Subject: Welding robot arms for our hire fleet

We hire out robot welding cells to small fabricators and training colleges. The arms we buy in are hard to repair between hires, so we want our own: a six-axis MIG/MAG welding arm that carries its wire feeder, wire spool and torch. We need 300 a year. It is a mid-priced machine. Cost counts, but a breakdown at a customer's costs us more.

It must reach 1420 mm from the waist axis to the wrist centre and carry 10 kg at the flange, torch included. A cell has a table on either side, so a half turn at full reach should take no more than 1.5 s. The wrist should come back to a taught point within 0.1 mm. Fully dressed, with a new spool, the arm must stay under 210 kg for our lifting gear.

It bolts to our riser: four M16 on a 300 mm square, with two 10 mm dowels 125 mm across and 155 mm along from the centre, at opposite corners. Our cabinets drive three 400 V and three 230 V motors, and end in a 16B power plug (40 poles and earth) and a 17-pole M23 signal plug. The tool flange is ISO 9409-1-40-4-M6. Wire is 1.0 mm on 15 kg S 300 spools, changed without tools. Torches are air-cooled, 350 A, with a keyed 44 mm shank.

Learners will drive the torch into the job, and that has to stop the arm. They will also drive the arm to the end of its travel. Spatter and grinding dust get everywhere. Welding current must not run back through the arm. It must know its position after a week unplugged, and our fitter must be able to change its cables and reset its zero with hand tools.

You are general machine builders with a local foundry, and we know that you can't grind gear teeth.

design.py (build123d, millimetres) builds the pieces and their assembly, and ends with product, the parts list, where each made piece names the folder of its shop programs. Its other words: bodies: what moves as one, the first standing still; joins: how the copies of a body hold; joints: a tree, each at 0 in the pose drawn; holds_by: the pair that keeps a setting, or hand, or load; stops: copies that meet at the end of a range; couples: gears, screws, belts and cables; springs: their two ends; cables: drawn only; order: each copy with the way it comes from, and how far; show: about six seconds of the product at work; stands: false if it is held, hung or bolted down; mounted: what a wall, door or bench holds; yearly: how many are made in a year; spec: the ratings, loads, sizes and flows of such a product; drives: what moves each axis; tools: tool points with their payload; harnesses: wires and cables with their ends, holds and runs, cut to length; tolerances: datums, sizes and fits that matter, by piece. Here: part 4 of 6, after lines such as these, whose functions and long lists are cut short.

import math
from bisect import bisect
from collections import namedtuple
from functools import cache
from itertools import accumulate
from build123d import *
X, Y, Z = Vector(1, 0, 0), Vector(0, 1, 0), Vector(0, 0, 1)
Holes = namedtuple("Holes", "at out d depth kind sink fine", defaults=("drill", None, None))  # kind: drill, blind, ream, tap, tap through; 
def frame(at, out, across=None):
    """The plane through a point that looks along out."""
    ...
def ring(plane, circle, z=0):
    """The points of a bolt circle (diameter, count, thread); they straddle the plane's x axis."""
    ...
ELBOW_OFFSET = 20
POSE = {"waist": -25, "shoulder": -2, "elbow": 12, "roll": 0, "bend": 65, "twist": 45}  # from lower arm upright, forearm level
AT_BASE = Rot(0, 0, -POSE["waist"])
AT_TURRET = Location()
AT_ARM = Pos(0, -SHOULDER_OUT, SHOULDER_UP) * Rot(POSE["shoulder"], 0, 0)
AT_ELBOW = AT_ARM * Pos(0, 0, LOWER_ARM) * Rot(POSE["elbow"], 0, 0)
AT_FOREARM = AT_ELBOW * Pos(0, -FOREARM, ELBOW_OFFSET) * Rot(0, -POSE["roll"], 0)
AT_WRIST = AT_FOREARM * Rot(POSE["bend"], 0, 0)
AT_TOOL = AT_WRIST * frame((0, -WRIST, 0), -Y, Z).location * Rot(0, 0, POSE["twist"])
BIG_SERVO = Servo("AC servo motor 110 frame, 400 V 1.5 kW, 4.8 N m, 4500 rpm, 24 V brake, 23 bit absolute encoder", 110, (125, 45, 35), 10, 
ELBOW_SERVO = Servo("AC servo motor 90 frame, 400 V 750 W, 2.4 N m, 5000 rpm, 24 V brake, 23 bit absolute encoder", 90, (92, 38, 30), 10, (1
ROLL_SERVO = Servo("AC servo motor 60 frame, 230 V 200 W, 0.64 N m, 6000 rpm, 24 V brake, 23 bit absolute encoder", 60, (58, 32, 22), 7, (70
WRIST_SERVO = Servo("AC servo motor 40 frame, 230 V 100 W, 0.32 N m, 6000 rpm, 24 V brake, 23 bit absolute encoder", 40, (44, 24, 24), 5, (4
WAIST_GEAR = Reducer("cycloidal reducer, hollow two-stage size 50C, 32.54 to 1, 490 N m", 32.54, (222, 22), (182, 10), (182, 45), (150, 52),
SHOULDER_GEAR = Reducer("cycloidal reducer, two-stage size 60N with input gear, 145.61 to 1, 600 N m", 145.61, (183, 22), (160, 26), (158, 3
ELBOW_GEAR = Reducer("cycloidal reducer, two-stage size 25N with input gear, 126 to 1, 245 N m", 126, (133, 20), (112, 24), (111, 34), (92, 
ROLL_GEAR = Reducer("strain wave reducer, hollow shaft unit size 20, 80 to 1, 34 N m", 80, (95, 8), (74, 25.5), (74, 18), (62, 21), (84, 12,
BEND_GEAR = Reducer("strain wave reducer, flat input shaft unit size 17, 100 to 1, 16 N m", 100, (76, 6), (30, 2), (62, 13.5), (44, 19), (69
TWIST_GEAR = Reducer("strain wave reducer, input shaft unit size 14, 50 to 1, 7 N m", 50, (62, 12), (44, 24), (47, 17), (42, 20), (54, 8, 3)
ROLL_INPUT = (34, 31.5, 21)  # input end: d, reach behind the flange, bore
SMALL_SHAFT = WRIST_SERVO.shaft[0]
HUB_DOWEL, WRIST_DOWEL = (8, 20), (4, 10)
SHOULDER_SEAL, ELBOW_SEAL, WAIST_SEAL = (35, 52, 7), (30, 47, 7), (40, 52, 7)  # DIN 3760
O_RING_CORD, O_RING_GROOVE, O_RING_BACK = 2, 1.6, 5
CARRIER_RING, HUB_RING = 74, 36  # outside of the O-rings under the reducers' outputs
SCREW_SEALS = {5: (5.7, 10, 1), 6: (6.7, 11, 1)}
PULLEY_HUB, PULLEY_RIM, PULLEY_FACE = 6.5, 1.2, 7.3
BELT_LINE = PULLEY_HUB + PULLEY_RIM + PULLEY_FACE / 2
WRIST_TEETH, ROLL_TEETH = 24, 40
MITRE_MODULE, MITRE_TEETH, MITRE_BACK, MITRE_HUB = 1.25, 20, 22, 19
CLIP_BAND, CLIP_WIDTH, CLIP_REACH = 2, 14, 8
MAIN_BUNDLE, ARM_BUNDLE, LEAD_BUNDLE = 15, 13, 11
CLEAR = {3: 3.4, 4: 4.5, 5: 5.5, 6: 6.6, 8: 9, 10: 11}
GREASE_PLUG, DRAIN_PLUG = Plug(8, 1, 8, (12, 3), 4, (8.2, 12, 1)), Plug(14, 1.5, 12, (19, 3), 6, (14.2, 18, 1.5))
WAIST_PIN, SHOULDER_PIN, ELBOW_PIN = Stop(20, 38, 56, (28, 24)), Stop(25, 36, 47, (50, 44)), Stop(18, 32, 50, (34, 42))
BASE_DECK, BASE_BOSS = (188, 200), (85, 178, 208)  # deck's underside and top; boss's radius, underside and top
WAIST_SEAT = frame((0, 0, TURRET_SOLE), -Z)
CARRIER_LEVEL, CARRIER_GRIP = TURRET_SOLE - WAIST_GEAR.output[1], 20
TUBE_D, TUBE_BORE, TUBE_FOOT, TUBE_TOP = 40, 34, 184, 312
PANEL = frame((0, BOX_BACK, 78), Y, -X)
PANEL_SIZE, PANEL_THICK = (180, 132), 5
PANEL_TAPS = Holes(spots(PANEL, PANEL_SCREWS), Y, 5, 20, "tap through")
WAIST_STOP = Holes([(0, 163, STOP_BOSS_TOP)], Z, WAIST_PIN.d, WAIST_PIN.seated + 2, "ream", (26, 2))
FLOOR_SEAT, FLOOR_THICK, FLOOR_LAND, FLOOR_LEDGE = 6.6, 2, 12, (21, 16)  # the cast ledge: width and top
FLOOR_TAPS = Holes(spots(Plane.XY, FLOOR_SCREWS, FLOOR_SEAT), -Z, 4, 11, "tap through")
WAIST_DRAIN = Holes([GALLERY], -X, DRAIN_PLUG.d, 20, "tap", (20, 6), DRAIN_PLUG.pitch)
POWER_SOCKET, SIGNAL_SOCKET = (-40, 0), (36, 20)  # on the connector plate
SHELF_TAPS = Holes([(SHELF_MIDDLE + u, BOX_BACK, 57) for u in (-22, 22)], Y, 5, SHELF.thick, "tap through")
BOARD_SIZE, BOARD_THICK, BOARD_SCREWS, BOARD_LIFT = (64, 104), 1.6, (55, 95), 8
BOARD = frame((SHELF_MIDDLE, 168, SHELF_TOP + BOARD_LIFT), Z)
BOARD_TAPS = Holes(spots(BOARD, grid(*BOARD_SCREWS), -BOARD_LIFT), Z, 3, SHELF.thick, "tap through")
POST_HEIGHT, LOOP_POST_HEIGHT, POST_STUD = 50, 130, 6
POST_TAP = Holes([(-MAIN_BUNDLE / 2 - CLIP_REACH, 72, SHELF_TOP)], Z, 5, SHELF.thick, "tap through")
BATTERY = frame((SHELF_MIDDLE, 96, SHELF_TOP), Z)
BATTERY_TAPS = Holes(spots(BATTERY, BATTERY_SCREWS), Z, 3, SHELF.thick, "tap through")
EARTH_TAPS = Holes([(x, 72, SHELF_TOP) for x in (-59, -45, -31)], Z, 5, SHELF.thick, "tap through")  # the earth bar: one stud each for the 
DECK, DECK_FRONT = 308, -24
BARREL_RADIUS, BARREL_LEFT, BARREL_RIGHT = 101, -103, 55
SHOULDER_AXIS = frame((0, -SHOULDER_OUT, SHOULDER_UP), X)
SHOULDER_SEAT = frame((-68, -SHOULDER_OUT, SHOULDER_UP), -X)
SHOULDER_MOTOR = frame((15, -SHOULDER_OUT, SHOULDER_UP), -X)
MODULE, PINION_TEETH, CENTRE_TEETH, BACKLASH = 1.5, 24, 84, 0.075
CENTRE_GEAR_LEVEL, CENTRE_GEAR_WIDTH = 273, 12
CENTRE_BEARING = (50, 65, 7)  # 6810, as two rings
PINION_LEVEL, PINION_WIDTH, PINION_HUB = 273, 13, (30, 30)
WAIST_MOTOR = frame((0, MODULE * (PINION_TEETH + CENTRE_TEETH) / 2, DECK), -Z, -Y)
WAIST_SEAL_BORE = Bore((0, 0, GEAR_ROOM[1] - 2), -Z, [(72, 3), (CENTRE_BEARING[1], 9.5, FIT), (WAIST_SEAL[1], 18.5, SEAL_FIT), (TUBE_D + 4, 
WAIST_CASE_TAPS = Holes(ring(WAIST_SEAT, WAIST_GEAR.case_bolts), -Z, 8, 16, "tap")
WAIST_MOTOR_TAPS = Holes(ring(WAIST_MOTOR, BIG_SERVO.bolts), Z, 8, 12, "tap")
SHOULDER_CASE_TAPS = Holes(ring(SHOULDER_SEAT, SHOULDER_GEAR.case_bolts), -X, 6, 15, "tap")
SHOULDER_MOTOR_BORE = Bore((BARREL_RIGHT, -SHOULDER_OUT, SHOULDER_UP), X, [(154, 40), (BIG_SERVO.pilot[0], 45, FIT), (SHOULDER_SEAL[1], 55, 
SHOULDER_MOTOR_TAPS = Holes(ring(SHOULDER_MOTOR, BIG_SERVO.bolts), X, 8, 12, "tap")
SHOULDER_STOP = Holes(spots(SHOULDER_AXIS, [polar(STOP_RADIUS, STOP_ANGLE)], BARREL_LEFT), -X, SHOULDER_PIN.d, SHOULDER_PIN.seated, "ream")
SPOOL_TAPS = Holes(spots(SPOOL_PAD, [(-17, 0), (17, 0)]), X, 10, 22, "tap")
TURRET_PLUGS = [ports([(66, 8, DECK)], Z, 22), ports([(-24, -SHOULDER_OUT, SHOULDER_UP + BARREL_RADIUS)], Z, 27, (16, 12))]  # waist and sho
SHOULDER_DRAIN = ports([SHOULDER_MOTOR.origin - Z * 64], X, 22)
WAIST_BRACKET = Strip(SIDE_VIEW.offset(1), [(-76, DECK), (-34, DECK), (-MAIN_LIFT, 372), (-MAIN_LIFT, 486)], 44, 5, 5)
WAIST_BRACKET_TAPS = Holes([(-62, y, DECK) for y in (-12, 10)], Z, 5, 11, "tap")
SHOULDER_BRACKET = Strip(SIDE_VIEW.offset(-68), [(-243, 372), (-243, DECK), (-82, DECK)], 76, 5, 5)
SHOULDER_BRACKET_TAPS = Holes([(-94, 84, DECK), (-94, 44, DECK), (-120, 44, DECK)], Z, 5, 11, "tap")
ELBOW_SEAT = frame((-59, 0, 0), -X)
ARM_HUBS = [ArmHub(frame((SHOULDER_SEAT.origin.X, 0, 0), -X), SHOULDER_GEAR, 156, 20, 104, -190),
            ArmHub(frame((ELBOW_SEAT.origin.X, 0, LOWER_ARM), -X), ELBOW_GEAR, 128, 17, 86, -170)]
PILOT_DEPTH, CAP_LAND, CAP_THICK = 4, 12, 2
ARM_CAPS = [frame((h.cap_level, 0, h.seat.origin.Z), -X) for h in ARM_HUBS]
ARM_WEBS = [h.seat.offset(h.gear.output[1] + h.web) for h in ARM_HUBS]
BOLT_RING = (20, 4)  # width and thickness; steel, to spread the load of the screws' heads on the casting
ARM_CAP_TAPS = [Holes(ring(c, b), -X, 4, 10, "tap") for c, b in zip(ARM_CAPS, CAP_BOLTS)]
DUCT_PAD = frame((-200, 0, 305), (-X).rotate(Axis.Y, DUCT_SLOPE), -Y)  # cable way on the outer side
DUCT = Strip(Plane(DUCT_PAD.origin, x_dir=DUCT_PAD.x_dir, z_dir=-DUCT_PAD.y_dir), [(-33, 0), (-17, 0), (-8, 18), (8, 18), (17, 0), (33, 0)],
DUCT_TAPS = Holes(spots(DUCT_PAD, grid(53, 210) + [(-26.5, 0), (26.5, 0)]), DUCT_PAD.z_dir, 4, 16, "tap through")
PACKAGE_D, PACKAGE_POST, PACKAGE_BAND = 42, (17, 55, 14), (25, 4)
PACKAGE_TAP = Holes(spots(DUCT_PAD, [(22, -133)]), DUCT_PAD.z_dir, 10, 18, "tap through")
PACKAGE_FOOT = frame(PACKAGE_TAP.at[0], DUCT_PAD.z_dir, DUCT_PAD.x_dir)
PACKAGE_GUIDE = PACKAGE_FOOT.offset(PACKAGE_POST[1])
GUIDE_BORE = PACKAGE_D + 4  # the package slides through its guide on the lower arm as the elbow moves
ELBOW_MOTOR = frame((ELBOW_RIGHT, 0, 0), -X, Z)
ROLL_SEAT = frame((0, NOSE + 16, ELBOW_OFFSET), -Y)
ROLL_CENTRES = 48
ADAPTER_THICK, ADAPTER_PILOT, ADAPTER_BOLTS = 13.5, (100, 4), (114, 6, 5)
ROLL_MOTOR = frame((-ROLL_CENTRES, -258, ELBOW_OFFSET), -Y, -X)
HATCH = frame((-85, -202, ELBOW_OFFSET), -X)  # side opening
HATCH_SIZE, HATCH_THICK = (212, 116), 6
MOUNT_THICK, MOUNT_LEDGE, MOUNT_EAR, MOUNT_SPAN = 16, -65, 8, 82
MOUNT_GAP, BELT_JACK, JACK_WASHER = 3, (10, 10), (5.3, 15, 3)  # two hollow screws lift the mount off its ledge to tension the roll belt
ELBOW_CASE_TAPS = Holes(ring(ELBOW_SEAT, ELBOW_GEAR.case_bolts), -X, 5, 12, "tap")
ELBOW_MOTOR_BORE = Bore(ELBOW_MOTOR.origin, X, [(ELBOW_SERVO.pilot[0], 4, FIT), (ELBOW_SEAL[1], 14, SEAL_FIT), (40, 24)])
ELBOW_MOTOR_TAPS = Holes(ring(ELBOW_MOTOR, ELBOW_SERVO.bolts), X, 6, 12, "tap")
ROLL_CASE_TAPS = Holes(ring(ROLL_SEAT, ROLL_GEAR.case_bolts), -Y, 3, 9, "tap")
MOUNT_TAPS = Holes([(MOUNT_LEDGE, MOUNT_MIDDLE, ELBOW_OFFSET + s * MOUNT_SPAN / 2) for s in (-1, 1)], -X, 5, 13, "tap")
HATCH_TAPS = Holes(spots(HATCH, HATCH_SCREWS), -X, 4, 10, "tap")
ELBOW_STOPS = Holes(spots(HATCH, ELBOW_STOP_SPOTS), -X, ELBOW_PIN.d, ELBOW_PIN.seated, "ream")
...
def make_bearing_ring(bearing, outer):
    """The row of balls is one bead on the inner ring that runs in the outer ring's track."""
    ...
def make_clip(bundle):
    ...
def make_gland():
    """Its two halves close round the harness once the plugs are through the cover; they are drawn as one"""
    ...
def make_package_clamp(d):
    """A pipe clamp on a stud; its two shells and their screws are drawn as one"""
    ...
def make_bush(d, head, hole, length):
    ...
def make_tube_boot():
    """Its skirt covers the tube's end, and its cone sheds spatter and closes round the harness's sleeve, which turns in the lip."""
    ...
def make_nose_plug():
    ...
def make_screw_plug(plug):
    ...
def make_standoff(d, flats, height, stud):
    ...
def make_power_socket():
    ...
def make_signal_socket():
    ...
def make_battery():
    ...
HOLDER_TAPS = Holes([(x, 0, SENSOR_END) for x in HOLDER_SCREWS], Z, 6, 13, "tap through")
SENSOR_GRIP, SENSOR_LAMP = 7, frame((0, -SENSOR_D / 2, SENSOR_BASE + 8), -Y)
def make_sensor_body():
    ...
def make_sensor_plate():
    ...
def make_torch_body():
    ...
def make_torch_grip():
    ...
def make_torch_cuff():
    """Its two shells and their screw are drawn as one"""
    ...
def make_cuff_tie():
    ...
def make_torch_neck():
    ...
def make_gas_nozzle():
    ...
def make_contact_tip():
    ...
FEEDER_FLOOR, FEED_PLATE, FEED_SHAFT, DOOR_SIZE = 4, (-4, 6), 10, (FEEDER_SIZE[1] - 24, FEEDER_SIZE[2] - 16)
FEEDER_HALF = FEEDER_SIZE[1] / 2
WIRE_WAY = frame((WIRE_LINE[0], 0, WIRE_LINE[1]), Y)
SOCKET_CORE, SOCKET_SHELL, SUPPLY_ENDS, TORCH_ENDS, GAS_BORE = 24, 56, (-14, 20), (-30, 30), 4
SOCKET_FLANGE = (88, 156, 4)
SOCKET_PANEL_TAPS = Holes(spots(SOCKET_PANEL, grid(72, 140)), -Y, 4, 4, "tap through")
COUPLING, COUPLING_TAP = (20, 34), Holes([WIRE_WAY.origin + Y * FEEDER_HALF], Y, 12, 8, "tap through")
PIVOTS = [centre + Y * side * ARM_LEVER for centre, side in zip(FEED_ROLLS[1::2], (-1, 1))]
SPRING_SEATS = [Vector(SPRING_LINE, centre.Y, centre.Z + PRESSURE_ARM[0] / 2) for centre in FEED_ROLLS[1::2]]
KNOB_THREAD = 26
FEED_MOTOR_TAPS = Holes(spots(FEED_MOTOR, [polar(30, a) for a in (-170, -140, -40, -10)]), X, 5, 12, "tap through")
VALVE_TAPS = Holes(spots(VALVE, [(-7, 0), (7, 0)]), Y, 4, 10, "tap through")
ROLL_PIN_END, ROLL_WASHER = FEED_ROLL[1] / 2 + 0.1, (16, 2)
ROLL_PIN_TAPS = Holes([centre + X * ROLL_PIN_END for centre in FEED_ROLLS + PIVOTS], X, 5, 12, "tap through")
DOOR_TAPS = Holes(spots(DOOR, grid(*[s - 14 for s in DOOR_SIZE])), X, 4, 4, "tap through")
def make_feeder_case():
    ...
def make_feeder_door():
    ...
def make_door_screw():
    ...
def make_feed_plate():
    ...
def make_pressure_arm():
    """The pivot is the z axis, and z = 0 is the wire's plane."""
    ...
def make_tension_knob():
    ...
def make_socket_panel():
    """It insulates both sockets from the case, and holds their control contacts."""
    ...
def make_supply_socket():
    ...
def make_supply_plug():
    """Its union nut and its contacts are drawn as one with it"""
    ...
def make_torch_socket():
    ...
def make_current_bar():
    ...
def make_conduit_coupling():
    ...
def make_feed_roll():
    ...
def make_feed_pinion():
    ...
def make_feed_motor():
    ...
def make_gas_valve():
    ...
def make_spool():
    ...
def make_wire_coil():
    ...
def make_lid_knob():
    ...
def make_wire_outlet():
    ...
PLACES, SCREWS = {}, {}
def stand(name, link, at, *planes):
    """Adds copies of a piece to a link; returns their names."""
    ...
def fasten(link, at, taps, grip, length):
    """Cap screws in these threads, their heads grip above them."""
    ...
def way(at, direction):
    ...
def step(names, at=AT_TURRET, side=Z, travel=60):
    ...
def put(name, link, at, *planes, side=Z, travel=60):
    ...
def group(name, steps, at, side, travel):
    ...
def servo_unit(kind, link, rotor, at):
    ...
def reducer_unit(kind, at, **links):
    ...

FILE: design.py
def grub(link, at, tap, shaft):
    return put("Set screw", link, at, frame((0, shaft / 2 + 4, tap.at[0][2]), Y), side=Y, travel=12)


def clipped(name, link, at, plane, bundle, length=8):
    return [put(name, link, at, plane, side=plane.z_dir, travel=20), fasten(link, at, clip_tap(plane, bundle, 0), CLIP_BAND, length)]


def stopped(name, link, at, seats):
    mouths = [frame(Vector(p) - seats.out * (seats.sink or (0, 0))[1], seats.out) for p in seats.at]
    return put(name, link, at, *mouths, side=seats.out)


def pinned(name, link, at, holes):
    return put(name, link, at, *[frame(Vector(p) - holes.out * holes.depth, holes.out) for p in holes.at], side=holes.out, travel=25)


def bearing(name, at, level, outer, inner, side=Z):
    return step(stand(f"{name} bearing outer ring", outer, at, Pos(0, 0, level)) + stand(f"{name} bearing inner ring", inner, at, Pos(0, 0, level)), at, side)


def plugged(link, at, *patterns, name="Grease plug", plug=GREASE_PLUG):
    return [put(piece, link, at, *[frame(Vector(p) + h.out * (lift - h.sink[1]), h.out) for p in h.at], side=h.out) for h in patterns for piece, lift in ((f"{name} ring", 0), (name, plug.ring[2]))]


def earthed(link, at, tap, length):
    seat = (tap.sink or (0, 0))[1]
    return [put("Earth washer", link, at, *[frame(Vector(p) - tap.out * seat, tap.out) for p in tap.at], side=tap.out, travel=20), fasten(link, at, tap, EARTH_WASHER[2] - seat, length)]


def wrist_motor(joint, plane, taps):
    at, rotor = AT_FOREARM * plane.location, f"{joint} rotor"
    hub = at * Pos(0, 0, PULLEY_START - CHEEK_OUTSIDE)
    return [*group(f"{joint} motor", [
        servo_unit("Wrist", "forearm", rotor, at), put("Motor plate", "forearm", at),
        fasten("forearm", at, Holes(ring(Plane.XY, WRIST_SERVO.bolts), -Z, 4, 0), WRIST_SERVO.flange, 10),
        put("Wrist pulley", rotor, hub), grub(rotor, hub, WRIST_GRUB, SMALL_SHAFT)], at, Z, 120), fasten("forearm", AT_FOREARM, taps, MOTOR_PLATE[2], 12)]


def belted(name, link, at, plane):
    return {"put": stand(name, link, at, plane), "in_place": "wound"}  # endless: hung on its flanged pulley, slid onto the plain one while the motor is loose, then tensioned


def in_mesh(turn, teeth, toward, other_teeth):
    """The turn of a gear that meshes with another, which sees it in the direction toward."""
    return toward + 180 - (180 + (turn - toward) * teeth) / other_teeth


DRIVE_ROLL_TURNS = [in_mesh(0, FEED_PINION_TEETH, toward, FEED_ROLL_TEETH) for toward in (180 - FEED_ANGLE, FEED_ANGLE)]
FEED_TURNS = [t for turn in DRIVE_ROLL_TURNS for t in (turn, in_mesh(turn, FEED_ROLL_TEETH, 90, FEED_ROLL_TEETH))]
WRIST_GRUB, ROLL_GRUB = grub_tap(SMALL_SHAFT, pulley_hub(WRIST_TEETH), PULLEY_HUB / 2), grub_tap(ROLL_SERVO.shaft[0], pulley_hub(ROLL_TEETH), PULLEY_HUB / 2)
AT_WAIST_GEAR, AT_SHOULDER_GEAR, AT_ELBOW_GEAR = WAIST_SEAT.location, SHOULDER_SEAT.location, AT_ELBOW * ELBOW_SEAT.location
AT_ROLL_GEAR, AT_BEND_GEAR, AT_TWIST_GEAR = AT_ELBOW * ROLL_SEAT.location, AT_FOREARM * BEND_SEAT.location, AT_WRIST * TWIST_SEAT.location
AT_WAIST_MOTOR, AT_SHOULDER_MOTOR, AT_ELBOW_MOTOR, AT_ROLL_MOTOR = WAIST_MOTOR.location, SHOULDER_MOTOR.location, AT_ELBOW * ELBOW_MOTOR.location, AT_ELBOW * ROLL_MOTOR.location
AT_CARRIER, AT_BEND_OUTPUT, AT_TWIST_OUTPUT = AT_BASE * AT_WAIST_GEAR, AT_WRIST * BEND_SEAT.location, AT_TWIST_GEAR * Rot(0, 0, POSE["twist"])
AT_HUBS = [AT_ARM * h.seat.location for h in ARM_HUBS]
AT_CENTRE_GEAR = Pos(0, 0, CENTRE_GEAR_LEVEL) * Rot(0, 0, 180 / CENTRE_TEETH)
AT_SUN = Rot(0, 0, 180 / CENTRE_TEETH) * AT_WAIST_GEAR
AT_PANEL, AT_HATCH, AT_ADAPTER, AT_FEEDER, AT_SPOOL = AT_BASE * PANEL.location, AT_ELBOW * HATCH.location, AT_FOREARM * FOREARM_END.location, AT_ELBOW * FEEDER.location, SPOOL_AXIS.location
AT_CROSS = AT_FOREARM * frame((0, 0, 0), X).location
AT_LID = AT_SPOOL * frame((0, 0, LID_TOP), -Z).location
ROLL_BELT_LINE = ROLL_SEAT.origin.Y + ROLL_INPUT[1] + ROLL_PULLEY_TOP - ROLL_PULLEY_FACE / 2
AT_ROLL_PULLEY = AT_ROLL_MOTOR * Pos(0, 0, ROLL_MOTOR.origin.Y - ROLL_BELT_LINE - BELT_LINE)
MITRE_TURN = 180 / MITRE_TEETH + POSE["bend"]
AT_MITRES = [AT_WRIST * frame((0, 0, 0), -Y, Z).location * Rot(0, 0, MITRE_TURN), AT_CROSS]
PINION_WASHER, ADAPTER_WASHER, EARTH_WASHER = (24, 2), (12, 1.6), (5.3, 10, 1)  # the earth washers' teeth are left out
PINION_END = DECK - PINION_LEVEL

# The order of assembly, from the base outward. Screws and set screws, though not the feeder door's thumbscrews, get medium thread locker, and covers liquid gasket.
# The cycloidal reducers go in on two guide studs, their O-rings and seal lips greased.
# The base hangs in a stand until its screws, clip, earth wire and floor are in from below
ORDER = [
    {"put": stand("Base", "base", AT_BASE)},
    put("Cable tube", "base", AT_BASE),
    put("Carrier O-ring", "base", AT_BASE, Pos(0, 0, CARRIER_LEVEL - O_RING_GROOVE / 2), travel=130),
    stopped("Waist stop pin", "base", AT_BASE, WAIST_STOP),
    stopped("Waist stop", "base", AT_BASE, WAIST_STOP),
    *plugged("base", AT_BASE, WAIST_DRAIN, name="Drain plug", plug=DRAIN_PLUG),

    *group("waist", [
        step(stand("Waist reducer case", "turret", AT_WAIST_GEAR) + stand("Waist reducer output", "base", AT_CARRIER) + stand("Waist reducer input", "waist sun", AT_SUN)),
        put("Waist O-ring", "turret", AT_WAIST_GEAR, Pos(0, 0, -O_RING_BACK), side=-Z),
        pinned("Hub dowel", "base", AT_CARRIER, hub_dowels(WAIST_GEAR)),
        put("Centre gear", "waist sun", AT_CENTRE_GEAR),
        fasten("waist sun", AT_SUN, SUN_TAPS, CENTRE_GEAR_WIDTH - CENTRE_GEAR_HOLES.sink[1], 12),
        bearing("Centre", AT_CENTRE_GEAR, CENTRE_SEAT, "turret", "waist sun"),  # warmed to 80 C, it drops onto its seat
        *group("turret", [put("Turret", "turret", AT_TURRET), put("Waist seal", "turret", AT_TURRET, frame((0, 0, WAIST_SEAL_BORE.at[2] + WAIST_SEAL_BORE.steps[2][1]), -Z), side=-Z)], AT_TURRET, Z, 80),
        fasten("turret", AT_TURRET, WAIST_CASE_TAPS, WAIST_GEAR.flange[1], 35)], AT_TURRET, Z, 140),
    fasten("base", AT_CARRIER, output_taps(WAIST_GEAR), CARRIER_GRIP, 35),
    put("Loop post", "base", AT_BASE, LOOP_POST, side=-Z),
    *clipped("Main clip", "base", AT_BASE, LOOP_CLIP, MAIN_BUNDLE, 10),
    *earthed("base", AT_BASE, BASE_EARTH, 10),
    *plugged("turret", AT_TURRET, *TURRET_PLUGS, SHOULDER_DRAIN),
    put("Waist cable bracket", "turret", AT_TURRET),
    fasten("turret", AT_TURRET, WAIST_BRACKET_TAPS, WAIST_BRACKET.thick, 12),
    *clipped("Main clip", "turret", AT_TURRET, WAIST_CLIP, MAIN_BUNDLE),
    put("Shoulder cable bracket", "turret", AT_TURRET),
    fasten("turret", AT_TURRET, SHOULDER_BRACKET_TAPS, SHOULDER_BRACKET.thick, 12),
    *clipped("Arm clip", "turret", AT_TURRET, DECK_CLIP, ARM_BUNDLE),
    *clipped("Arm clip", "turret", AT_TURRET, SHOULDER_CLIP, ARM_BUNDLE),
    put("Clip post", "turret", AT_TURRET, frame(MOTOR_POST_TAP.at[0], Z)),
    *clipped("Lead clip", "turret", AT_TURRET, MOTOR_CLIP, LEAD_BUNDLE, 10),
    *group("waist motor", [
        servo_unit("Main", "turret", "waist rotor", AT_WAIST_MOTOR),
        put("Waist pinion", "waist rotor", AT_WAIST_MOTOR, frame((0, 0, PINION_END), -Z)),
        put("Pinion washer", "waist rotor", AT_WAIST_MOTOR, Pos(0, 0, PINION_END)),
        fasten("waist rotor", AT_WAIST_MOTOR, shaft_end(BIG_SERVO), PINION_END + PINION_WASHER[1] - BIG_SERVO.shaft[1], 16)], AT_TURRET, Z, 60),
    fasten("turret", AT_TURRET, WAIST_MOTOR_TAPS, BIG_SERVO.flange, 20),
    put("Shoulder seal", "turret", AT_TURRET, SHOULDER_AXIS.offset(BARREL_RIGHT - SHOULDER_MOTOR_BORE.steps[2][1]).location * frame((0, 0, SHOULDER_SEAL[2]), -Z).location, side=X),
    *group("shoulder reducer", [
        step(stand("Shoulder reducer case", "turret", AT_SHOULDER_GEAR) + stand("Shoulder reducer output", "lower arm", AT_HUBS[0])),
        pinned("Hub dowel", "lower arm", AT_HUBS[0], hub_dowels(SHOULDER_GEAR)),
        put("Shoulder O-ring", "turret", AT_SHOULDER_GEAR, Pos(0, 0, -O_RING_BACK), side=-Z)], AT_TURRET, -X, 80),
    fasten("turret", AT_TURRET, SHOULDER_CASE_TAPS, SHOULDER_GEAR.flange[1], 35),
    stopped("Shoulder stop pin", "turret", AT_TURRET, SHOULDER_STOP),
    stopped("Shoulder stop", "turret", AT_TURRET, SHOULDER_STOP),
    *group("lower arm", [
        put("Lower arm", "lower arm", AT_ARM),
        put("Hub O-ring", "lower arm", AT_ARM, *[h.seat.offset(h.gear.output[1] + O_RING_GROOVE / 2) for h in ARM_HUBS], side=X)], AT_ARM, -X, 60),
    put("Shoulder bolt ring", "lower arm", AT_ARM, ARM_WEBS[0], side=-X, travel=90),
    fasten("lower arm", AT_HUBS[0], output_taps(SHOULDER_GEAR), ARM_HUBS[0].web + BOLT_RING[1], 40),
    *group("shoulder motor", [
        servo_unit("Main", "turret", "shoulder rotor", AT_SHOULDER_MOTOR),
        put("Shoulder reducer input", "shoulder rotor", AT_SHOULDER_MOTOR),
        put("Shoulder screw seal", "shoulder rotor", AT_SHOULDER_MOTOR, Pos(0, 0, SHOULDER_INPUT)),
        fasten("shoulder rotor", AT_SHOULDER_MOTOR, shaft_end(BIG_SERVO), SHOULDER_INPUT + SCREW_SEALS[6][2] - BIG_SERVO.shaft[1], 45)], AT_TURRET, X, 130),
    fasten("turret", AT_TURRET, SHOULDER_MOTOR_TAPS, BIG_SERVO.flange, 20),
    *group("elbow", [
        put("Elbow housing", "elbow", AT_ELBOW),
        put("Elbow seal", "elbow", AT_ELBOW_MOTOR, Pos(0, 0, ELBOW_MOTOR_BORE.steps[1][1] - ELBOW_SEAL[2]), side=-Z),
        *plugged("elbow", AT_ELBOW, ELBOW_PLUGS),
        stopped("Elbow stop pin", "elbow", AT_ELBOW, ELBOW_STOPS),
        put("Tie pin", "elbow", AT_ELBOW, frame(Vector(ELBOW_TIE_HOLE.at[0]) - Z * ELBOW_TIE_HOLE.sink[1], -Z), travel=90),
        put("Nose plug", "elbow", AT_ELBOW, frame(Vector(NOSE_HOLE.at[0]) + Y * NOSE_HOLE.depth / 2, Y), side=-Y),
        *group("elbow reducer", [
            step(stand("Elbow reducer case", "elbow", AT_ELBOW_GEAR) + stand("Elbow reducer output", "lower arm", AT_HUBS[1])),
            pinned("Hub dowel", "lower arm", AT_HUBS[1], hub_dowels(ELBOW_GEAR)),
            put("Elbow O-ring", "elbow", AT_ELBOW_GEAR, Pos(0, 0, -O_RING_BACK), side=-Z)], AT_ELBOW, -X, 80),
        fasten("elbow", AT_ELBOW, ELBOW_CASE_TAPS, ELBOW_GEAR.flange[1], 30),
        *group("roll reducer", [
            reducer_unit("Roll", AT_ROLL_GEAR, case="elbow", output="forearm", input="roll input"),
            pinned("Wrist dowel", "forearm", AT_ROLL_GEAR, hub_dowels(ROLL_GEAR)),
            put("Roll pulley", "roll input", AT_ROLL_GEAR, frame((0, 0, -ROLL_INPUT[1]), -Z), side=-Z),
            put("Belt guide", "roll input", AT_ROLL_GEAR, frame((0, 0, -ROLL_INPUT[1] - ROLL_PULLEY_TOP), -Z), side=-Z),
            fasten("roll input", AT_ROLL_GEAR, ROLL_INPUT_TAPS, ROLL_PULLEY_TOP + RETAINER_THICK, 16)], AT_ELBOW, -Y, 80),
        fasten("elbow", AT_ELBOW, ROLL_CASE_TAPS, ROLL_GEAR.flange[1], 16)], AT_ELBOW, X, 60),
    put("Elbow bolt ring", "lower arm", AT_ARM, ARM_WEBS[1], side=-X, travel=90),
    fasten("lower arm", AT_HUBS[1], output_taps(ELBOW_GEAR), ARM_HUBS[1].web + BOLT_RING[1], 35),
    *group("elbow motor", [
        servo_unit("Elbow", "elbow", "elbow rotor", AT_ELBOW_MOTOR),
        put("Elbow reducer input", "elbow rotor", AT_ELBOW_MOTOR),
        put("Elbow screw seal", "elbow rotor", AT_ELBOW_MOTOR, Pos(0, 0, ELBOW_INPUT)),
        fasten("elbow rotor", AT_ELBOW_MOTOR, shaft_end(ELBOW_SERVO), ELBOW_INPUT + SCREW_SEALS[5][2] - ELBOW_SERVO.shaft[1], 80)], AT_ELBOW, X, 120),
    fasten("elbow", AT_ELBOW, ELBOW_MOTOR_TAPS, ELBOW_SERVO.flange, 20),
    *group("forearm", [
        put("Forearm adapter", "forearm", AT_ADAPTER),
        put("Wire sleeve", "forearm", AT_ADAPTER, Pos(0, 0, -ADAPTER_PILOT[1]), side=-Z, travel=100),
        put("Forearm", "forearm", AT_FOREARM, side=-Y),
        fasten("forearm", AT_FOREARM, ADAPTER_TAPS, ADAPTER_THICK - ADAPTER_HOLES[0].sink[1], 16)], AT_FOREARM, -Y, 100),
    fasten("forearm", AT_ROLL_GEAR, output_taps(ROLL_GEAR), ROLL_OUTPUT + ADAPTER_PILOT[1], 20) | {"travel": 380},
    put("Access plug", "forearm", AT_FOREARM, frame((0, CROTCH[0][0], 0), -Y), side=-Y, travel=130),
    put("Tie pin", "forearm", AT_FOREARM, frame(Vector(TIE_PIN_HOLE.at[0]) + X * TIE_PIN_HOLE.sink[1], X), side=-X, travel=90),
    *group("wrist body", [put("Wrist body", "wrist", AT_WRIST), *plugged("wrist", AT_WRIST, *WRIST_PLUGS)], AT_WRIST, -Y, 120),
    *group("bend reducer", [
        step(stand("Bend reducer case", "forearm", AT_BEND_GEAR) + stand("Bend reducer output", "wrist", AT_BEND_OUTPUT) + stand("Bend reducer input", "bend input", AT_BEND_GEAR)),
        pinned("Wrist dowel", "wrist", AT_BEND_OUTPUT, hub_dowels(BEND_GEAR))], AT_FOREARM, -X, 60),
    fasten("forearm", AT_FOREARM, BEND_CASE_TAPS, BEND_GEAR.flange[1], 12),
    put("Wrist bolt ring", "wrist", AT_BEND_OUTPUT, Pos(0, 0, BEND_GEAR.output[1] + WRIST_WEB), travel=100),
    fasten("wrist", AT_BEND_OUTPUT, output_taps(BEND_GEAR), WRIST_WEB + WRIST_BOLT_RING[1], 16) | {"travel": 100},
    bearing("Wrist", AT_CROSS, CARTRIDGE_NOSE, "wrist", "forearm"),  # pressed in by its outer ring, through the cheek's bore
    *group("bevel cartridge", [
        put("Bevel cartridge", "forearm", AT_CROSS),
        *group("bevel shaft", [  # both bearings are pressed on by their inner rings
            put("Bevel shaft", "bevel shaft", AT_CROSS),
            bearing("Shaft", AT_CROSS, SHAFT_BEARINGS[0], "forearm", "bevel shaft"),
            put("Inner spacer", "bevel shaft", AT_CROSS, Pos(0, 0, SHAFT_BEARINGS[0] + SHAFT_BEARING[2])),
            put("Bearing spacer", "forearm", AT_CROSS, Pos(0, 0, SHAFT_BEARINGS[0] + SHAFT_BEARING[2])),
            bearing("Shaft", AT_CROSS, SHAFT_BEARINGS[1], "forearm", "bevel shaft"),
            put("Spacer ring", "bevel shaft", AT_CROSS, Pos(0, 0, CARTRIDGE_END)),
            put("Shaft key", "bevel shaft", AT_CROSS, *[frame(Vector(seat.at) - X * seat.depth, X) for seat in KEY_SEATS], side=X, travel=12)], AT_CROSS, Z, 60),
        put("Mitre gear", "bevel shaft", AT_MITRES[1], side=-Z),
        grub("bevel shaft", AT_MITRES[1], MITRE_GRUB, SMALL_SHAFT),
        put("Bearing retainer", "forearm", AT_CROSS, Pos(0, 0, CARTRIDGE_END)),
        put("Plain pulley", "bevel shaft", AT_CROSS, Pos(0, 0, PULLEY_START)),
        grub("bevel shaft", AT_CROSS * Pos(0, 0, PULLEY_START), WRIST_GRUB, SMALL_SHAFT)], AT_CROSS, Z, 60),
    fasten("forearm", AT_FOREARM, CARTRIDGE_TAPS, CARTRIDGE_FLANGE[1] + RETAINER_THICK, 10),
    *group("twist reducer", [
        step(stand("Twist reducer case", "wrist", AT_TWIST_GEAR) + stand("Twist reducer output", "tool", AT_TWIST_OUTPUT) + stand("Twist reducer input", "twist input", AT_TWIST_GEAR * Rot(0, 0, MITRE_TURN))),
        pinned("Wrist dowel", "tool", AT_TWIST_OUTPUT, hub_dowels(TWIST_GEAR)),
        put("Mitre gear", "twist input", AT_MITRES[0], side=-Z),
        grub("twist input", AT_MITRES[0], MITRE_GRUB, SMALL_SHAFT)], AT_WRIST, -Y, 60),
    fasten("wrist", AT_WRIST, TWIST_CASE_TAPS, TWIST_GEAR.flange[1], 20),
    put("Tool flange", "tool", AT_TOOL),
    fasten("tool", AT_TOOL, FLANGE_HOLES._replace(d=4), -FLANGE_HOLES.sink[1], 12),
    put("Plain pulley", "bend input", AT_FOREARM, frame((-PULLEY_START, 0, 0), -X), side=-X),
    grub("bend input", AT_FOREARM * frame((-PULLEY_START, 0, 0), -X).location, WRIST_GRUB, SMALL_SHAFT),
    *group("connector plate", [
        put("Board shelf", "base", AT_BASE),
        put("Board standoff", "base", AT_BASE, *[frame(p, Z) for p in BOARD_TAPS.at]),
        put("Encoder board", "base", AT_BASE, BOARD),
        fasten("base", AT_BASE, BOARD_TAPS, BOARD_LIFT + BOARD_THICK, 6),
        put("Battery", "base", AT_BASE, BATTERY),
        fasten("base", AT_BASE, BATTERY_TAPS, 2, 6),
        *earthed("base", AT_BASE, EARTH_TAPS, 6),
        put("Clip post", "base", AT_BASE, frame(POST_TAP.at[0], Z)),
        *clipped("Main clip", "base", AT_BASE, BASE_CLIP, MAIN_BUNDLE, 10),
        put("Connector plate", "base", AT_PANEL),
        fasten("base", AT_BASE, SHELF_TAPS, PANEL_THICK, 10),
        put("Power socket", "base", AT_PANEL, Pos(*POWER_SOCKET, PANEL_THICK)),
        fasten("base", AT_PANEL, POWER_TAPS, 4, 8),
        put("Signal socket", "base", AT_PANEL, Pos(*SIGNAL_SOCKET, PANEL_THICK)),
        fasten("base", AT_PANEL, SIGNAL_TAPS, 3, 8)], AT_BASE, Y, 200),
    fasten("base", AT_BASE, PANEL_TAPS, PANEL_THICK, 12),
    belted("Roll belt", "elbow", AT_ELBOW, frame((-ROLL_CENTRES / 2, ROLL_BELT_LINE, ELBOW_OFFSET), Y)),  # the wrist's wires pass through it; a new belt goes over their two plugs behind the cover
    *earthed("lower arm", AT_ARM, ARM_EARTH, 10),
    *[s for plane in ARM_CLIPS for s in clipped("Arm clip", "lower arm", AT_ARM, plane, ARM_BUNDLE, 10)],
    # The harnesses are drawn in here, small plugs first. The boot and the two bushes are slit, and the three small motors are plugged on their way in.
    put("Tube boot", "base", AT_BASE, frame((0, 0, TUBE_TOP), Z), travel=12),
    put("Tube bush", "base", AT_BASE, frame((0, 0, BASE_BOSS[1]), -Z), side=-Z, travel=12),
    put("Lead bush", "elbow", AT_ELBOW, frame(Vector(OUTLET.at[0]) - Z * OUTLET.sink[1], Z)),
    *group("floor", [put("Floor plate", "base", AT_BASE), put("Floor gasket", "base", AT_BASE)], AT_BASE, -Z, 30),
    fasten("base", AT_BASE, FLOOR_TAPS, FLOOR_THICK, 10),
    *group("roll motor", [
        servo_unit("Roll", "elbow", "roll rotor", AT_ROLL_MOTOR),
        put("Roll motor mount", "elbow", AT_ROLL_MOTOR),
        put("Belt jack", "elbow", AT_ELBOW, *[frame(Vector(p) - X * BELT_JACK[1], -X) for p in MOUNT_TAPS.at], side=-X),
        fasten("elbow", AT_ROLL_MOTOR, MOUNT_MOTOR_TAPS, ROLL_SERVO.flange, 16),
        put("Roll motor pulley", "roll rotor", AT_ROLL_PULLEY),
        grub("roll rotor", AT_ROLL_PULLEY, ROLL_GRUB, ROLL_SERVO.shaft[0])], AT_ELBOW, -X, 90),
    put("Jack washer", "elbow", AT_ELBOW, *[frame(Vector(p) - X * (MOUNT_GAP + MOUNT_EAR), -X) for p in MOUNT_TAPS.at], side=-X),
    fasten("elbow", AT_ELBOW, MOUNT_TAPS, MOUNT_GAP + MOUNT_EAR + JACK_WASHER[2], 25),
    *wrist_motor("bend", BEND_MOTOR, MOTOR_PLATE_TAPS[0]),
    *wrist_motor("twist", TWIST_MOTOR, MOTOR_PLATE_TAPS[1]),
    belted("Bend belt", "forearm", AT_FOREARM, frame((-PULLEY_START - BELT_LINE, BEND_CENTRES / 2, 0), X)),
    belted("Twist belt", "forearm", AT_FOREARM, frame((PULLEY_START + BELT_LINE, TWIST_CENTRES / 2, 0), X)),
    put("Elbow cover", "elbow", AT_HATCH, travel=8),
    fasten("elbow", AT_ELBOW, HATCH_TAPS, HATCH_THICK, 12),
    stopped("Elbow stop", "elbow", AT_ELBOW, ELBOW_STOPS),
    put("Cable gland", "elbow", AT_HATCH, Pos(*GLAND_SPOT, HATCH_THICK)),
    *group("elbow cable bracket", [put("Elbow cable bracket", "elbow", AT_ELBOW), *clipped("Arm clip", "elbow", AT_ELBOW, ELBOW_CLIP, ARM_BUNDLE)], AT_ELBOW, -X, 60),
    fasten("elbow", AT_ELBOW, ELBOW_BRACKET_TAPS, ELBOW_BRACKET.thick, 12),
    put("Feeder plate", "elbow", AT_ELBOW),
    fasten("elbow", AT_ELBOW, FEEDER_TAPS, FEEDER_PLATE[2], 20),
    *clipped("Lead clip", "elbow", AT_ELBOW, LEAD_CLIP, LEAD_BUNDLE, 10),
    put("Cable duct", "lower arm", AT_ARM, side=DUCT_PAD.z_dir),
    fasten("lower arm", AT_ARM, DUCT_TAPS, DUCT.thick, 10),
    put("Package post", "lower arm", AT_ARM, PACKAGE_FOOT, side=DUCT_PAD.z_dir),
    put("Package guide", "lower arm", AT_ARM, PACKAGE_GUIDE, side=DUCT_PAD.z_dir),
    *[s for name, cap, taps in zip(("Shoulder cap", "Elbow cap"), ARM_CAPS, ARM_CAP_TAPS) for s in (put(name, "lower arm", AT_ARM, cap, side=-X), fasten("lower arm", AT_ARM, taps, CAP_THICK, 10))],
    *[s for cheek, taps in zip(CHEEKS, COVER_TAPS) for s in (put("Side cover", "forearm", AT_FOREARM, cheek, side=cheek.z_dir), fasten("forearm", AT_FOREARM, taps, COVER_LAND, 12))],
    put("Insulator", "elbow", AT_ELBOW, *[frame(p, Z) for p in INSULATOR_TAPS.at]),
    step([n for part in ("Feeder case", "Feed plate", "Feed motor", "Gas valve", "Socket panel", "Supply socket", "Torch socket", "Current bar", "Conduit coupling") for n in stand(part, "elbow", AT_FEEDER)]
         + [n for k, side in enumerate((1, -1)) for n in stand("Pressure arm", f"pressure arm {k + 1}", AT_FEEDER, frame(PIVOTS[k], X, Y * side))]
         + stand("Feed pinion", "feed pinion", AT_FEEDER, frame(FEED_PINION, X)), AT_FEEDER),
    fasten("elbow", AT_ELBOW, INSULATOR_TAPS, INSULATOR[1] + FEEDER_FLOOR, 12) | {"path": [way(AT_FEEDER, Z * 36), way(AT_FEEDER, X * 140)]},
    fasten("elbow", AT_FEEDER, FEED_MOTOR_TAPS, FEED_PLATE[1] - FEED_PLATE[0], 20) | {"travel": 90},
    put("Pressure spring", "elbow", AT_FEEDER, *[Pos(p) for p in SPRING_SEATS], side=X, travel=90),
    *[s for name, pair in (("front rolls", (0, 1)), ("rear rolls", (2, 3))) for s in group(name, [
        put("Feed roll", f"feed roll {k + 1}", AT_FEEDER, frame(FEED_ROLLS[k], X).location * Rot(0, 0, FEED_TURNS[k]), travel=10) for k in pair], AT_FEEDER, X, 70)],
    *[s for link, pins in (("elbow", (0, 2)), ("pressure arm 1", (1, 4)), ("pressure arm 2", (3, 5))) for ends in [[ROLL_PIN_TAPS.at[k] for k in pins]] for s in (
        put("Roll washer", link, AT_FEEDER, *[frame(p, X) for p in ends], side=X), fasten(link, AT_FEEDER, ROLL_PIN_TAPS._replace(at=ends), ROLL_WASHER[1], 10) | {"travel": 60})],
    fasten("elbow", AT_FEEDER, SOCKET_PANEL_TAPS, SOCKET_FLANGE[2], 8),
    put("Welding wire", "elbow", AT_FEEDER, WIRE_WAY, side=Y, travel=330),
    put("Tension knob", "elbow", AT_FEEDER, *[Pos(p + Z * (PRESSURE_SPRING[2] + KNOB_THREAD)) for p in SPRING_SEATS]) | {"path": [way(AT_FEEDER, Z * 48), way(AT_FEEDER, X * 90)]},
    fasten("elbow", AT_FEEDER, VALVE_TAPS, FEEDER_WALL, 10),
    put("Feeder door", "elbow", AT_FEEDER, side=X),
    put("Door screw", "elbow", AT_FEEDER, *[frame(p + X * FEEDER_WALL, X) for p in DOOR_TAPS.at], side=X, travel=20),
    put("Supply plug", "elbow", AT_FEEDER, side=-Y),
    put("Feeder cowl", "elbow", AT_FEEDER, side=-Y),

    *[fasten("elbow", AT_FEEDER, taps, COWL_WALL + COWL_COLLAR[1] + COWL_PLAY + 0.12, 10) for taps in COWL_SCREWS],
    *group("package clamp", [
        put("Package bracket", "elbow", AT_ELBOW),
        put("Package clamp", "elbow", AT_ELBOW, PACKAGE_CLAMP, side=-Y),
        put("Clamp nut", "elbow", AT_ELBOW, frame(PACKAGE_CLAMP.origin + Y * PACKAGE_BRACKET.thick, Y), side=Y)], AT_ELBOW, -X, 80),
    fasten("elbow", AT_ELBOW, PACKAGE_BRACKET_TAPS, PACKAGE_BRACKET.thick, 12),
    put("Spool bracket", "turret", AT_TURRET, side=X),
    fasten("turret", AT_TURRET, SPOOL_TAPS, SPOOL_BRACKET.thick, 25),
    put("Spool case", "turret", AT_SPOOL),
    put("Spool axle", "turret", AT_SPOOL, travel=100),
    fasten("turret", AT_TURRET, AXLE_SCREWS, SPOOL_BRACKET.thick, 20),
    put("Brake lining", "turret", AT_SPOOL, Pos(0, 0, HUB_START - BRAKE_LINING[1]), travel=160),
    *group("spool hub", [
        put("Spool hub", "spool", AT_SPOOL),
        fasten("spool", AT_SPOOL, Holes(DRIVE_PIN.at, Z, 5, 0), HUB_FLANGE[1], 16),
        put("Lock nut", "spool", AT_SPOOL, frame(DRIVE_PIN.at[0], -Z), side=-Z)], AT_SPOOL, Z, 160),
    put("Brake washer", "turret", AT_SPOOL, Pos(0, 0, BRAKE_FLOOR)),
    put("Brake spring", "turret", AT_SPOOL, Pos(0, 0, BRAKE_FLOOR + BRAKE_WASHER[2])),
    put("Axle washer", "turret", AT_SPOOL, Pos(0, 0, AXLE_END)),
    put("Lid post", "turret", AT_SPOOL, Pos(0, 0, AXLE_END + AXLE_WASHER[2])),
    step([n for part in ("Spool", "Wire coil") for n in stand(part, "spool", AT_SPOOL, Pos(0, 0, SPOOL_END - SPOOL[1]))], AT_SPOOL, Z, 160),
    put("Spool nut", "spool", AT_SPOOL, Pos(0, 0, SPOOL_END)),
    *group("spool lid", [
        put("Spool lid", "turret", AT_LID),
        put("Wire outlet", "turret", AT_LID * WIRE_OUTLET.location),
        put("Outlet nut", "turret", AT_LID * WIRE_OUTLET.location, frame((0, 0, -CASE_WALL), -Z), side=-Z, travel=20)], AT_SPOOL, Z, 170),
    put("Lid knob", "turret", AT_SPOOL, Pos(0, 0, LID_SEAT + CASE_WALL)),
    pinned("Flange dowel", "tool", AT_TOOL, FLANGE_DOWEL),
    *group("sensor adapter", [put("Sensor adapter", "tool", AT_TOOL), put("Thread insert", "tool", AT_TOOL, *[frame(p, Z) for p in INSERT_TAPS.at], travel=20)], AT_TOOL, Z, 60),
    put("Adapter washer", "tool", AT_TOOL, *[frame(p - Z * ISOLATOR_HOLES[0].sink[1], Z) for p in ISOLATOR_HOLES[0].at]),
    fasten("tool", AT_TOOL, FLANGE_TAPS, SENSOR_FOOT - ISOLATOR_HOLES[0].sink[1] + ADAPTER_WASHER[1], 12),
    put("Insulating disc", "tool", AT_TOOL),
    *group("shock sensor", [step(stand("Shock sensor body", "tool", AT_TOOL) + stand("Shock sensor plate", "tool", AT_TOOL)), pinned("Torch dowel", "tool", AT_TOOL, SENSOR_FOOT_PIN)], AT_TOOL, Z, 60),
    fasten("tool", AT_TOOL, SENSOR_TAPS, SENSOR_GRIP, 16) | {"travel": 80},
    pinned("Torch dowel", "tool", AT_TOOL, SENSOR_PINS),
    put("Torch holder", "tool", AT_TOOL),
    fasten("tool", AT_TOOL, HOLDER_TAPS, HOLDER_END - SENSOR_END, 55),
    pinned("Torch dowel", "tool", AT_TOOL, HOLDER_SIDE_PINS),
    put("Torch clamp", "tool", AT_TOOL, side=Y),
    fasten("tool", AT_TOOL, CLAMP_TAPS, HOLDER_THICK, 30),
    step([n for part in ("Torch body", "Torch grip", "Torch neck", "Contact tip", "Gas nozzle") for n in stand(part, "tool", AT_TOOL)], AT_TOOL, Z, 120),
    fasten("tool", AT_TOOL, PINCH_HOLES[1], (CLAMP_LUG[1] + CLAMP_SLIT) / 2, 35),
    put("Torch cuff", "tool", AT_TOOL, side=-Z, travel=20),
    {"put": stand("Cuff tie", "tool", AT_TOOL), "in_place": "tied"},
]


def copies(name, piece=None):
    return [place * (piece or cap_screw(*SCREWS[name])) for _, place in PLACES[name]]


if __name__ == "__main__":
    assembly = Compound(children=[
        *copies("Base", make_base()),  # Base
        *copies("Cable tube", make_cable_tube()),  # Cable tube
        *copies("Carrier O-ring", make_o_ring(CARRIER_RING - 2 * O_RING_CORD)),  # Carrier O-ring
        *copies("Waist stop pin", make_waist_stop_pin()),  # Waist stop pin
        *copies("Waist stop", make_stop_sleeve(WAIST_PIN)),  # Waist stop
        *copies("Waist reducer case", make_reducer_case(WAIST_GEAR)),  # Waist reducer case
        *copies("Waist reducer output", make_reducer_output(WAIST_GEAR)),  # Waist reducer output
        *copies("Waist reducer input", make_waist_sun()),  # Waist reducer input
        *copies("Waist O-ring", make_o_ring(WAIST_GEAR.rear[0] - 2 * O_RING_GROOVE)),  # Waist O-ring
        *copies("Centre gear", make_centre_gear()),  # Centre gear
        *copies("Centre bearing outer ring", make_bearing_ring(CENTRE_BEARING, outer=True)),  # Centre bearing outer ring
        *copies("Centre bearing inner ring", make_bearing_ring(CENTRE_BEARING, outer=False)),  # Centre bearing inner ring
        *copies("Hub dowel", make_dowel(*HUB_DOWEL)),  # Hub dowel
        *copies("Turret", make_turret()),  # Turret
        *copies("Waist seal", make_lip_seal(WAIST_SEAL)),  # Waist seal
        *copies("Clip post", make_standoff(5, 10, POST_HEIGHT, POST_STUD)),  # Clip post
        *copies("Loop post", make_standoff(5, 10, LOOP_POST_HEIGHT, POST_STUD)),  # Loop post
        *copies("Tube bush", make_bush(TUBE_BORE + 0.6, TUBE_D + 2, MAIN_BUNDLE + 9, 6)),  # Tube bush
        *copies("Tube boot", make_tube_boot()),  # Tube boot
        *copies("Floor plate", make_floor_plate()),  # Floor plate
        *copies("Floor gasket", make_floor_gasket()),  # Floor gasket
        *copies("Main clip", make_clip(MAIN_BUNDLE)),  # Main clip
        *copies("Earth washer", make_washer(*EARTH_WASHER)),  # Earth washer
        *copies("Grease plug", make_screw_plug(GREASE_PLUG)),  # Grease plug
        *copies("Grease plug ring", make_washer(*GREASE_PLUG.ring)),  # Grease plug ring
        *copies("Drain plug", make_screw_plug(DRAIN_PLUG)),  # Drain plug
        *copies("Drain plug ring", make_washer(*DRAIN_PLUG.ring)),  # Drain plug ring
        *copies("Waist cable bracket", make_waist_cable_bracket()),  # Waist cable bracket
        *copies("Shoulder cable bracket", make_shoulder_cable_bracket()),  # Shoulder cable bracket
        *copies("Arm clip", make_clip(ARM_BUNDLE)),  # Arm clip
        *copies("Main motor stator", make_servo_stator(BIG_SERVO)),  # Main motor stator
        *copies("Main motor brake", make_servo_brake(BIG_SERVO)),  # Main motor brake
        *copies("Main motor encoder", make_servo_encoder(BIG_SERVO)),  # Main motor encoder
        *copies("Main motor rotor", make_servo_rotor(BIG_SERVO)),  # Main motor rotor
        *copies("Waist pinion", make_waist_pinion()),  # Waist pinion
        *copies("Pinion washer", rod(PINION_WASHER[0], 0, PINION_WASHER[1], hole=CLEAR[6])),  # Pinion washer
        *copies("Shoulder seal", make_lip_seal(SHOULDER_SEAL)),  # Shoulder seal
        *copies("Shoulder reducer case", make_reducer_case(SHOULDER_GEAR)),  # Shoulder reducer case
        *copies("Shoulder reducer output", make_reducer_output(SHOULDER_GEAR)),  # Shoulder reducer output
        *copies("Shoulder O-ring", make_o_ring(SHOULDER_GEAR.rear[0] - 2 * O_RING_GROOVE)),  # Shoulder O-ring
        *copies("Shoulder stop pin", make_shoulder_stop_pin()),  # Shoulder stop pin
        *copies("Shoulder stop", make_stop_sleeve(SHOULDER_PIN)),  # Shoulder stop
        *copies("Lower arm", make_lower_arm()),  # Lower arm
        *copies("Hub O-ring", make_o_ring(HUB_RING - 2 * O_RING_CORD)),  # Hub O-ring
        *copies("Shoulder bolt ring", make_shoulder_bolt_ring()),  # Shoulder bolt ring
        *copies("Elbow bolt ring", make_elbow_bolt_ring()),  # Elbow bolt ring
        *copies("Shoulder reducer input", make_input_gear(BIG_SERVO, SHOULDER_SEAL, SHOULDER_INPUT)),  # Shoulder reducer input
        *copies("Shoulder screw seal", make_washer(*SCREW_SEALS[6])),  # Shoulder screw seal
        *copies("Elbow housing", make_elbow_housing()),  # Elbow housing
        *copies("Elbow seal", make_lip_seal(ELBOW_SEAL)),  # Elbow seal
        *copies("Lead bush", make_bush(OUTLET.d + 0.6, OUTLET.sink[0] - 2, 12, 8)),  # Lead bush
        *copies("Nose plug", make_nose_plug()),  # Nose plug
        *copies("Elbow reducer case", make_reducer_case(ELBOW_GEAR)),  # Elbow reducer case
        *copies("Elbow reducer output", make_reducer_output(ELBOW_GEAR)),  # Elbow reducer output
        *copies("Elbow O-ring", make_o_ring(ELBOW_GEAR.rear[0] - 2 * O_RING_GROOVE)),  # Elbow O-ring
        *copies("Roll reducer case", make_reducer_case(ROLL_GEAR)),  # Roll reducer case
        *copies("Roll reducer output", make_reducer_output(ROLL_GEAR)),  # Roll reducer output
        *copies("Roll reducer input", make_roll_input()),  # Roll reducer input
        *copies("Roll pulley", make_roll_pulley()),  # Roll pulley
        *copies("Belt guide", make_belt_guide()),  # Belt guide
        *copies("Elbow motor stator", make_servo_stator(ELBOW_SERVO)),  # Elbow motor stator
        *copies("Elbow motor brake", make_servo_brake(ELBOW_SERVO)),  # Elbow motor brake
        *copies("Elbow motor encoder", make_servo_encoder(ELBOW_SERVO)),  # Elbow motor encoder
        *copies("Elbow motor rotor", make_servo_rotor(ELBOW_SERVO)),  # Elbow motor rotor
        *copies("Elbow reducer input", make_input_gear(ELBOW_SERVO, ELBOW_SEAL, ELBOW_INPUT)),  # Elbow reducer input
        *copies("Elbow screw seal", make_washer(*SCREW_SEALS[5])),  # Elbow screw seal
        *copies("Forearm adapter", make_forearm_adapter()),  # Forearm adapter
        *copies("Wire sleeve", make_wire_sleeve()),  # Wire sleeve
        *copies("Forearm", make_forearm()),  # Forearm
        *copies("Access plug", make_bush(ACCESS_HOLE + 2, ACCESS_HOLE + 6, 0, 6)),  # Access plug
        *copies("Tie pin", rod(TIE_PIN[0], 0, TIE_PIN[1])),  # Tie pin
        *copies("Wrist body", make_wrist_body()),  # Wrist body
        *copies("Wrist dowel", make_dowel(*WRIST_DOWEL)),  # Wrist dowel
        *copies("Wrist bolt ring", make_wrist_bolt_ring()),  # Wrist bolt ring
        *copies("Bend reducer case", make_reducer_case(BEND_GEAR)),  # Bend reducer case
        *copies("Bend reducer output", make_reducer_output(BEND_GEAR)),  # Bend reducer output
        *copies("Bend reducer input", make_wave_input(BEND_GEAR, PULLEY_START - CHEEK_OUTSIDE, PULLEY_END - CHEEK_OUTSIDE)),  # Bend reducer input
        *copies("Bevel cartridge", make_bevel_cartridge()),  # Bevel cartridge
        *copies("Shaft bearing outer ring", make_bearing_ring(SHAFT_BEARING, outer=True)),  # Shaft bearing outer ring
        *copies("Shaft bearing inner ring", make_bearing_ring(SHAFT_BEARING, outer=False)),  # Shaft bearing inner ring
        *copies("Bearing spacer", make_bearing_spacer()),  # Bearing spacer
        *copies("Bevel shaft", make_bevel_shaft()),  # Bevel shaft
        *copies("Inner spacer", rod(10, 0, SPACER_LENGTH, hole=SMALL_SHAFT + 0.1)),  # Inner spacer
        *copies("Shaft key", slab(Plane.XY, SHAFT_KEY, SHAFT_KEY[0] / 2, SHAFT_KEY[0])),  # Shaft key
        *copies("Wrist bearing inner ring", make_bearing_ring(WRIST_BEARING, outer=False)),  # Wrist bearing inner ring
        *copies("Wrist bearing outer ring", make_bearing_ring(WRIST_BEARING, outer=True)),  # Wrist bearing outer ring
        *copies("Mitre gear", make_mitre_gear()),  # Mitre gear
        *copies("Set screw", make_grub_screw(4, 4)),  # Set screw
        *copies("Bearing retainer", make_bearing_retainer()),  # Bearing retainer
        *copies("Spacer ring", rod(10, 0, PULLEY_START - CARTRIDGE_END, hole=SMALL_SHAFT)),  # Spacer ring
        *copies("Wrist pulley", make_pulley(WRIST_TEETH, WRIST_SERVO, flanged=True)),  # Wrist pulley
        *copies("Plain pulley", make_pulley(WRIST_TEETH, WRIST_SERVO, flanged=False)),  # Plain pulley
        *copies("Twist reducer case", make_reducer_case(TWIST_GEAR)),  # Twist reducer case
        *copies("Twist reducer output", make_reducer_output(TWIST_GEAR)),  # Twist reducer output
        *copies("Twist reducer input", make_wave_input(TWIST_GEAR, -TWIST_SEAT.origin.Y - MITRE_BACK, -TWIST_SEAT.origin.Y - 10)),  # Twist reducer input
        *copies("Tool flange", make_tool_flange()),  # Tool flange
        *copies("Board shelf", make_board_shelf()),  # Board shelf
        *copies("Board standoff", make_standoff(3, 5.5, BOARD_LIFT, 4)),  # Board standoff
        *copies("Encoder board", make_encoder_board()),  # Encoder board
        *copies("Battery", make_battery()),  # Battery
        *copies("Connector plate", make_connector_plate()),  # Connector plate
        *copies("Power socket", make_power_socket()),  # Power socket
        *copies("Signal socket", make_signal_socket()),  # Signal socket
        *copies("Roll belt", make_belt(ROLL_TEETH, ROLL_CENTRES)),  # Roll belt
        *copies("Belt jack", make_belt_jack()),  # Belt jack
        *copies("Jack washer", make_washer(*JACK_WASHER)),  # Jack washer
        *copies("Roll motor stator", make_servo_stator(ROLL_SERVO)),  # Roll motor stator
        *copies("Roll motor brake", make_servo_brake(ROLL_SERVO)),  # Roll motor brake
        *copies("Roll motor encoder", make_servo_encoder(ROLL_SERVO)),  # Roll motor encoder
        *copies("Roll motor rotor", make_servo_rotor(ROLL_SERVO)),  # Roll motor rotor
        *copies("Roll motor mount", make_roll_motor_mount()),  # Roll motor mount
        *copies("Roll motor pulley", make_pulley(ROLL_TEETH, ROLL_SERVO, flanged=False)),  # Roll motor pulley
        *copies("Wrist motor stator", make_servo_stator(WRIST_SERVO)),  # Wrist motor stator
        *copies("Wrist motor brake", make_servo_brake(WRIST_SERVO)),  # Wrist motor brake
        *copies("Wrist motor encoder", make_servo_encoder(WRIST_SERVO)),  # Wrist motor encoder
        *copies("Wrist motor rotor", make_servo_rotor(WRIST_SERVO)),  # Wrist motor rotor
        *copies("Motor plate", make_motor_plate()),  # Motor plate
        *copies("Bend belt", make_belt(WRIST_TEETH, BEND_CENTRES)),  # Bend belt
        *copies("Twist belt", make_belt(WRIST_TEETH, TWIST_CENTRES)),  # Twist belt
        *copies("Elbow cover", make_elbow_cover()),  # Elbow cover
        *copies("Elbow stop pin", make_elbow_stop_pin()),  # Elbow stop pin
        *copies("Elbow stop", make_stop_sleeve(ELBOW_PIN)),  # Elbow stop
        *copies("Cable gland", make_gland()),  # Cable gland
        *copies("Elbow cable bracket", make_elbow_cable_bracket()),  # Elbow cable bracket
        *copies("Feeder plate", make_feeder_plate()),  # Feeder plate
        *copies("Lead clip", make_clip(LEAD_BUNDLE)),  # Lead clip
        *copies("Cable duct", make_cable_duct()),  # Cable duct
        *copies("Package post", make_standoff(PACKAGE_TAP.d, *PACKAGE_POST)),  # Package post
        *copies("Package guide", make_package_clamp(GUIDE_BORE)),  # Package guide
        *copies("Package clamp", make_package_clamp(PACKAGE_D)),  # Package clamp
        *copies("Package bracket", make_package_bracket()),  # Package bracket
        *copies("Clamp nut", make_nut(PACKAGE_TAP.d, 16, 8.4)),  # Clamp nut
        *copies("Supply plug", make_supply_plug()),  # Supply plug
        *copies("Shoulder cap", make_shoulder_cap()),  # Shoulder cap
        *copies("Elbow cap", make_elbow_cap()),  # Elbow cap
        *copies("Side cover", make_side_cover()),  # Side cover
        *copies("Insulator", make_standoff(6, *INSULATOR)),  # Insulator
        *copies("Feeder case", make_feeder_case()),  # Feeder case
        *copies("Feed plate", make_feed_plate()),  # Feed plate
        *copies("Feed motor", make_feed_motor()),  # Feed motor
        *copies("Gas valve", make_gas_valve()),  # Gas valve
        *copies("Socket panel", make_socket_panel()),  # Socket panel
        *copies("Supply socket", make_supply_socket()),  # Supply socket
        *copies("Torch socket", make_torch_socket()),  # Torch socket
        *copies("Current bar", make_current_bar()),  # Current bar
        *copies("Conduit coupling", make_conduit_coupling()),  # Conduit coupling
        *copies("Pressure arm", make_pressure_arm()),  # Pressure arm
        *copies("Pressure spring", make_pressure_spring()),  # Pressure spring
        *copies("Tension knob", make_tension_knob()),  # Tension knob
        *copies("Welding wire", rod(WIRE_D, -FEEDER_HALF - TORCH_ENDS[1], FEEDER_HALF + COUPLING[1])),  # Welding wire
        *copies("Feed pinion", make_feed_pinion()),  # Feed pinion
        *copies("Feed roll", make_feed_roll()),  # Feed roll
        *copies("Roll washer", rod(ROLL_WASHER[0], 0, ROLL_WASHER[1], hole=CLEAR[5])),  # Roll washer
        *copies("Feeder door", make_feeder_door()),  # Feeder door
        *copies("Door screw", make_door_screw()),  # Door screw
        *copies("Feeder cowl", make_feeder_cowl()),  # Feeder cowl
        *copies("Spool bracket", make_spool_bracket()),  # Spool bracket
        *copies("Spool case", make_spool_case()),  # Spool case
        *copies("Spool axle", make_spool_axle()),  # Spool axle
        *copies("Brake lining", make_brake_lining()),  # Brake lining
        *copies("Spool hub", make_spool_hub()),  # Spool hub
        *copies("Lock nut", make_lock_nut()),  # Lock nut
        *copies("Spool", make_spool()),  # Spool
        *copies("Wire coil", make_wire_coil()),  # Wire coil
        *copies("Spool nut", make_spool_nut()),  # Spool nut
        *copies("Brake washer", make_brake_washer()),  # Brake washer
        *copies("Brake spring", make_brake_spring()),  # Brake spring
        *copies("Axle washer", make_washer(*AXLE_WASHER)),  # Axle washer
        *copies("Lid post", make_standoff(LID_TAP.d, *LID_POST)),  # Lid post
        *copies("Spool lid", make_spool_lid()),  # Spool lid
        *copies("Lid knob", make_lid_knob()),  # Lid knob
        *copies("Wire outlet", make_wire_outlet()),  # Wire outlet
        *copies("Outlet nut", make_nut(OUTLET_HOLE.d, 18, 6)),  # Outlet nut
        *copies("Flange dowel", make_dowel(FLANGE_DOWEL.d, 14)),  # Flange dowel
        *copies("Torch dowel", make_dowel(*TORCH_DOWEL)),  # Torch dowel
        *copies("Insulating disc", make_insulating_disc()),  # Insulating disc
        *copies("Sensor adapter", make_sensor_adapter()),  # Sensor adapter
        *copies("Thread insert", rod(INSERT_TAPS.d, -INSERT_TAPS.depth, 0, hole=SENSOR_TAPS.d)),  # Thread insert
        *copies("Adapter washer", rod(ADAPTER_WASHER[0], 0, ADAPTER_WASHER[1], hole=6.4)),  # Adapter washer
        *copies("Shock sensor body", make_sensor_body()),  # Shock sensor body
        *copies("Shock sensor plate", make_sensor_plate()),  # Shock sensor plate
        *copies("Torch holder", make_torch_holder()),  # Torch holder
        *copies("Torch clamp", make_torch_clamp()),  # Torch clamp
        *copies("Torch body", make_torch_body()),  # Torch body
        *copies("Torch grip", make_torch_grip()),  # Torch grip
        *copies("Torch cuff", make_torch_cuff()),  # Torch cuff
        *copies("Cuff tie", make_cuff_tie()),  # Cuff tie
        *copies("Torch neck", make_torch_neck()),  # Torch neck
        *copies("Contact tip", make_contact_tip()),  # Contact tip
        *copies("Gas nozzle", make_gas_nozzle()),  # Gas nozzle
        *copies("Screw M3x6"),  # Screw M3x6
        *copies("Screw M3x8"),  # Screw M3x8
        *copies("Screw M3x10"),  # Screw M3x10
        *copies("Screw M3x12"),  # Screw M3x12
        *copies("Screw M3x16"),  # Screw M3x16
        *copies("Screw M3x20"),  # Screw M3x20
        *copies("Screw M4x8"),  # Screw M4x8
        *copies("Screw M4x10"),  # Screw M4x10
        *copies("Screw M4x12"),  # Screw M4x12
        *copies("Screw M4x16"),  # Screw M4x16
        *copies("Screw M4x20"),  # Screw M4x20
        *copies("Screw M5x6"),  # Screw M5x6
        *copies("Screw M5x8"),  # Screw M5x8
        *copies("Screw M5x10"),  # Screw M5x10
        *copies("Screw M5x12"),  # Screw M5x12
        *copies("Screw M5x16"),  # Screw M5x16
        *copies("Screw M5x20"),  # Screw M5x20
        *copies("Screw M5x25"),  # Screw M5x25
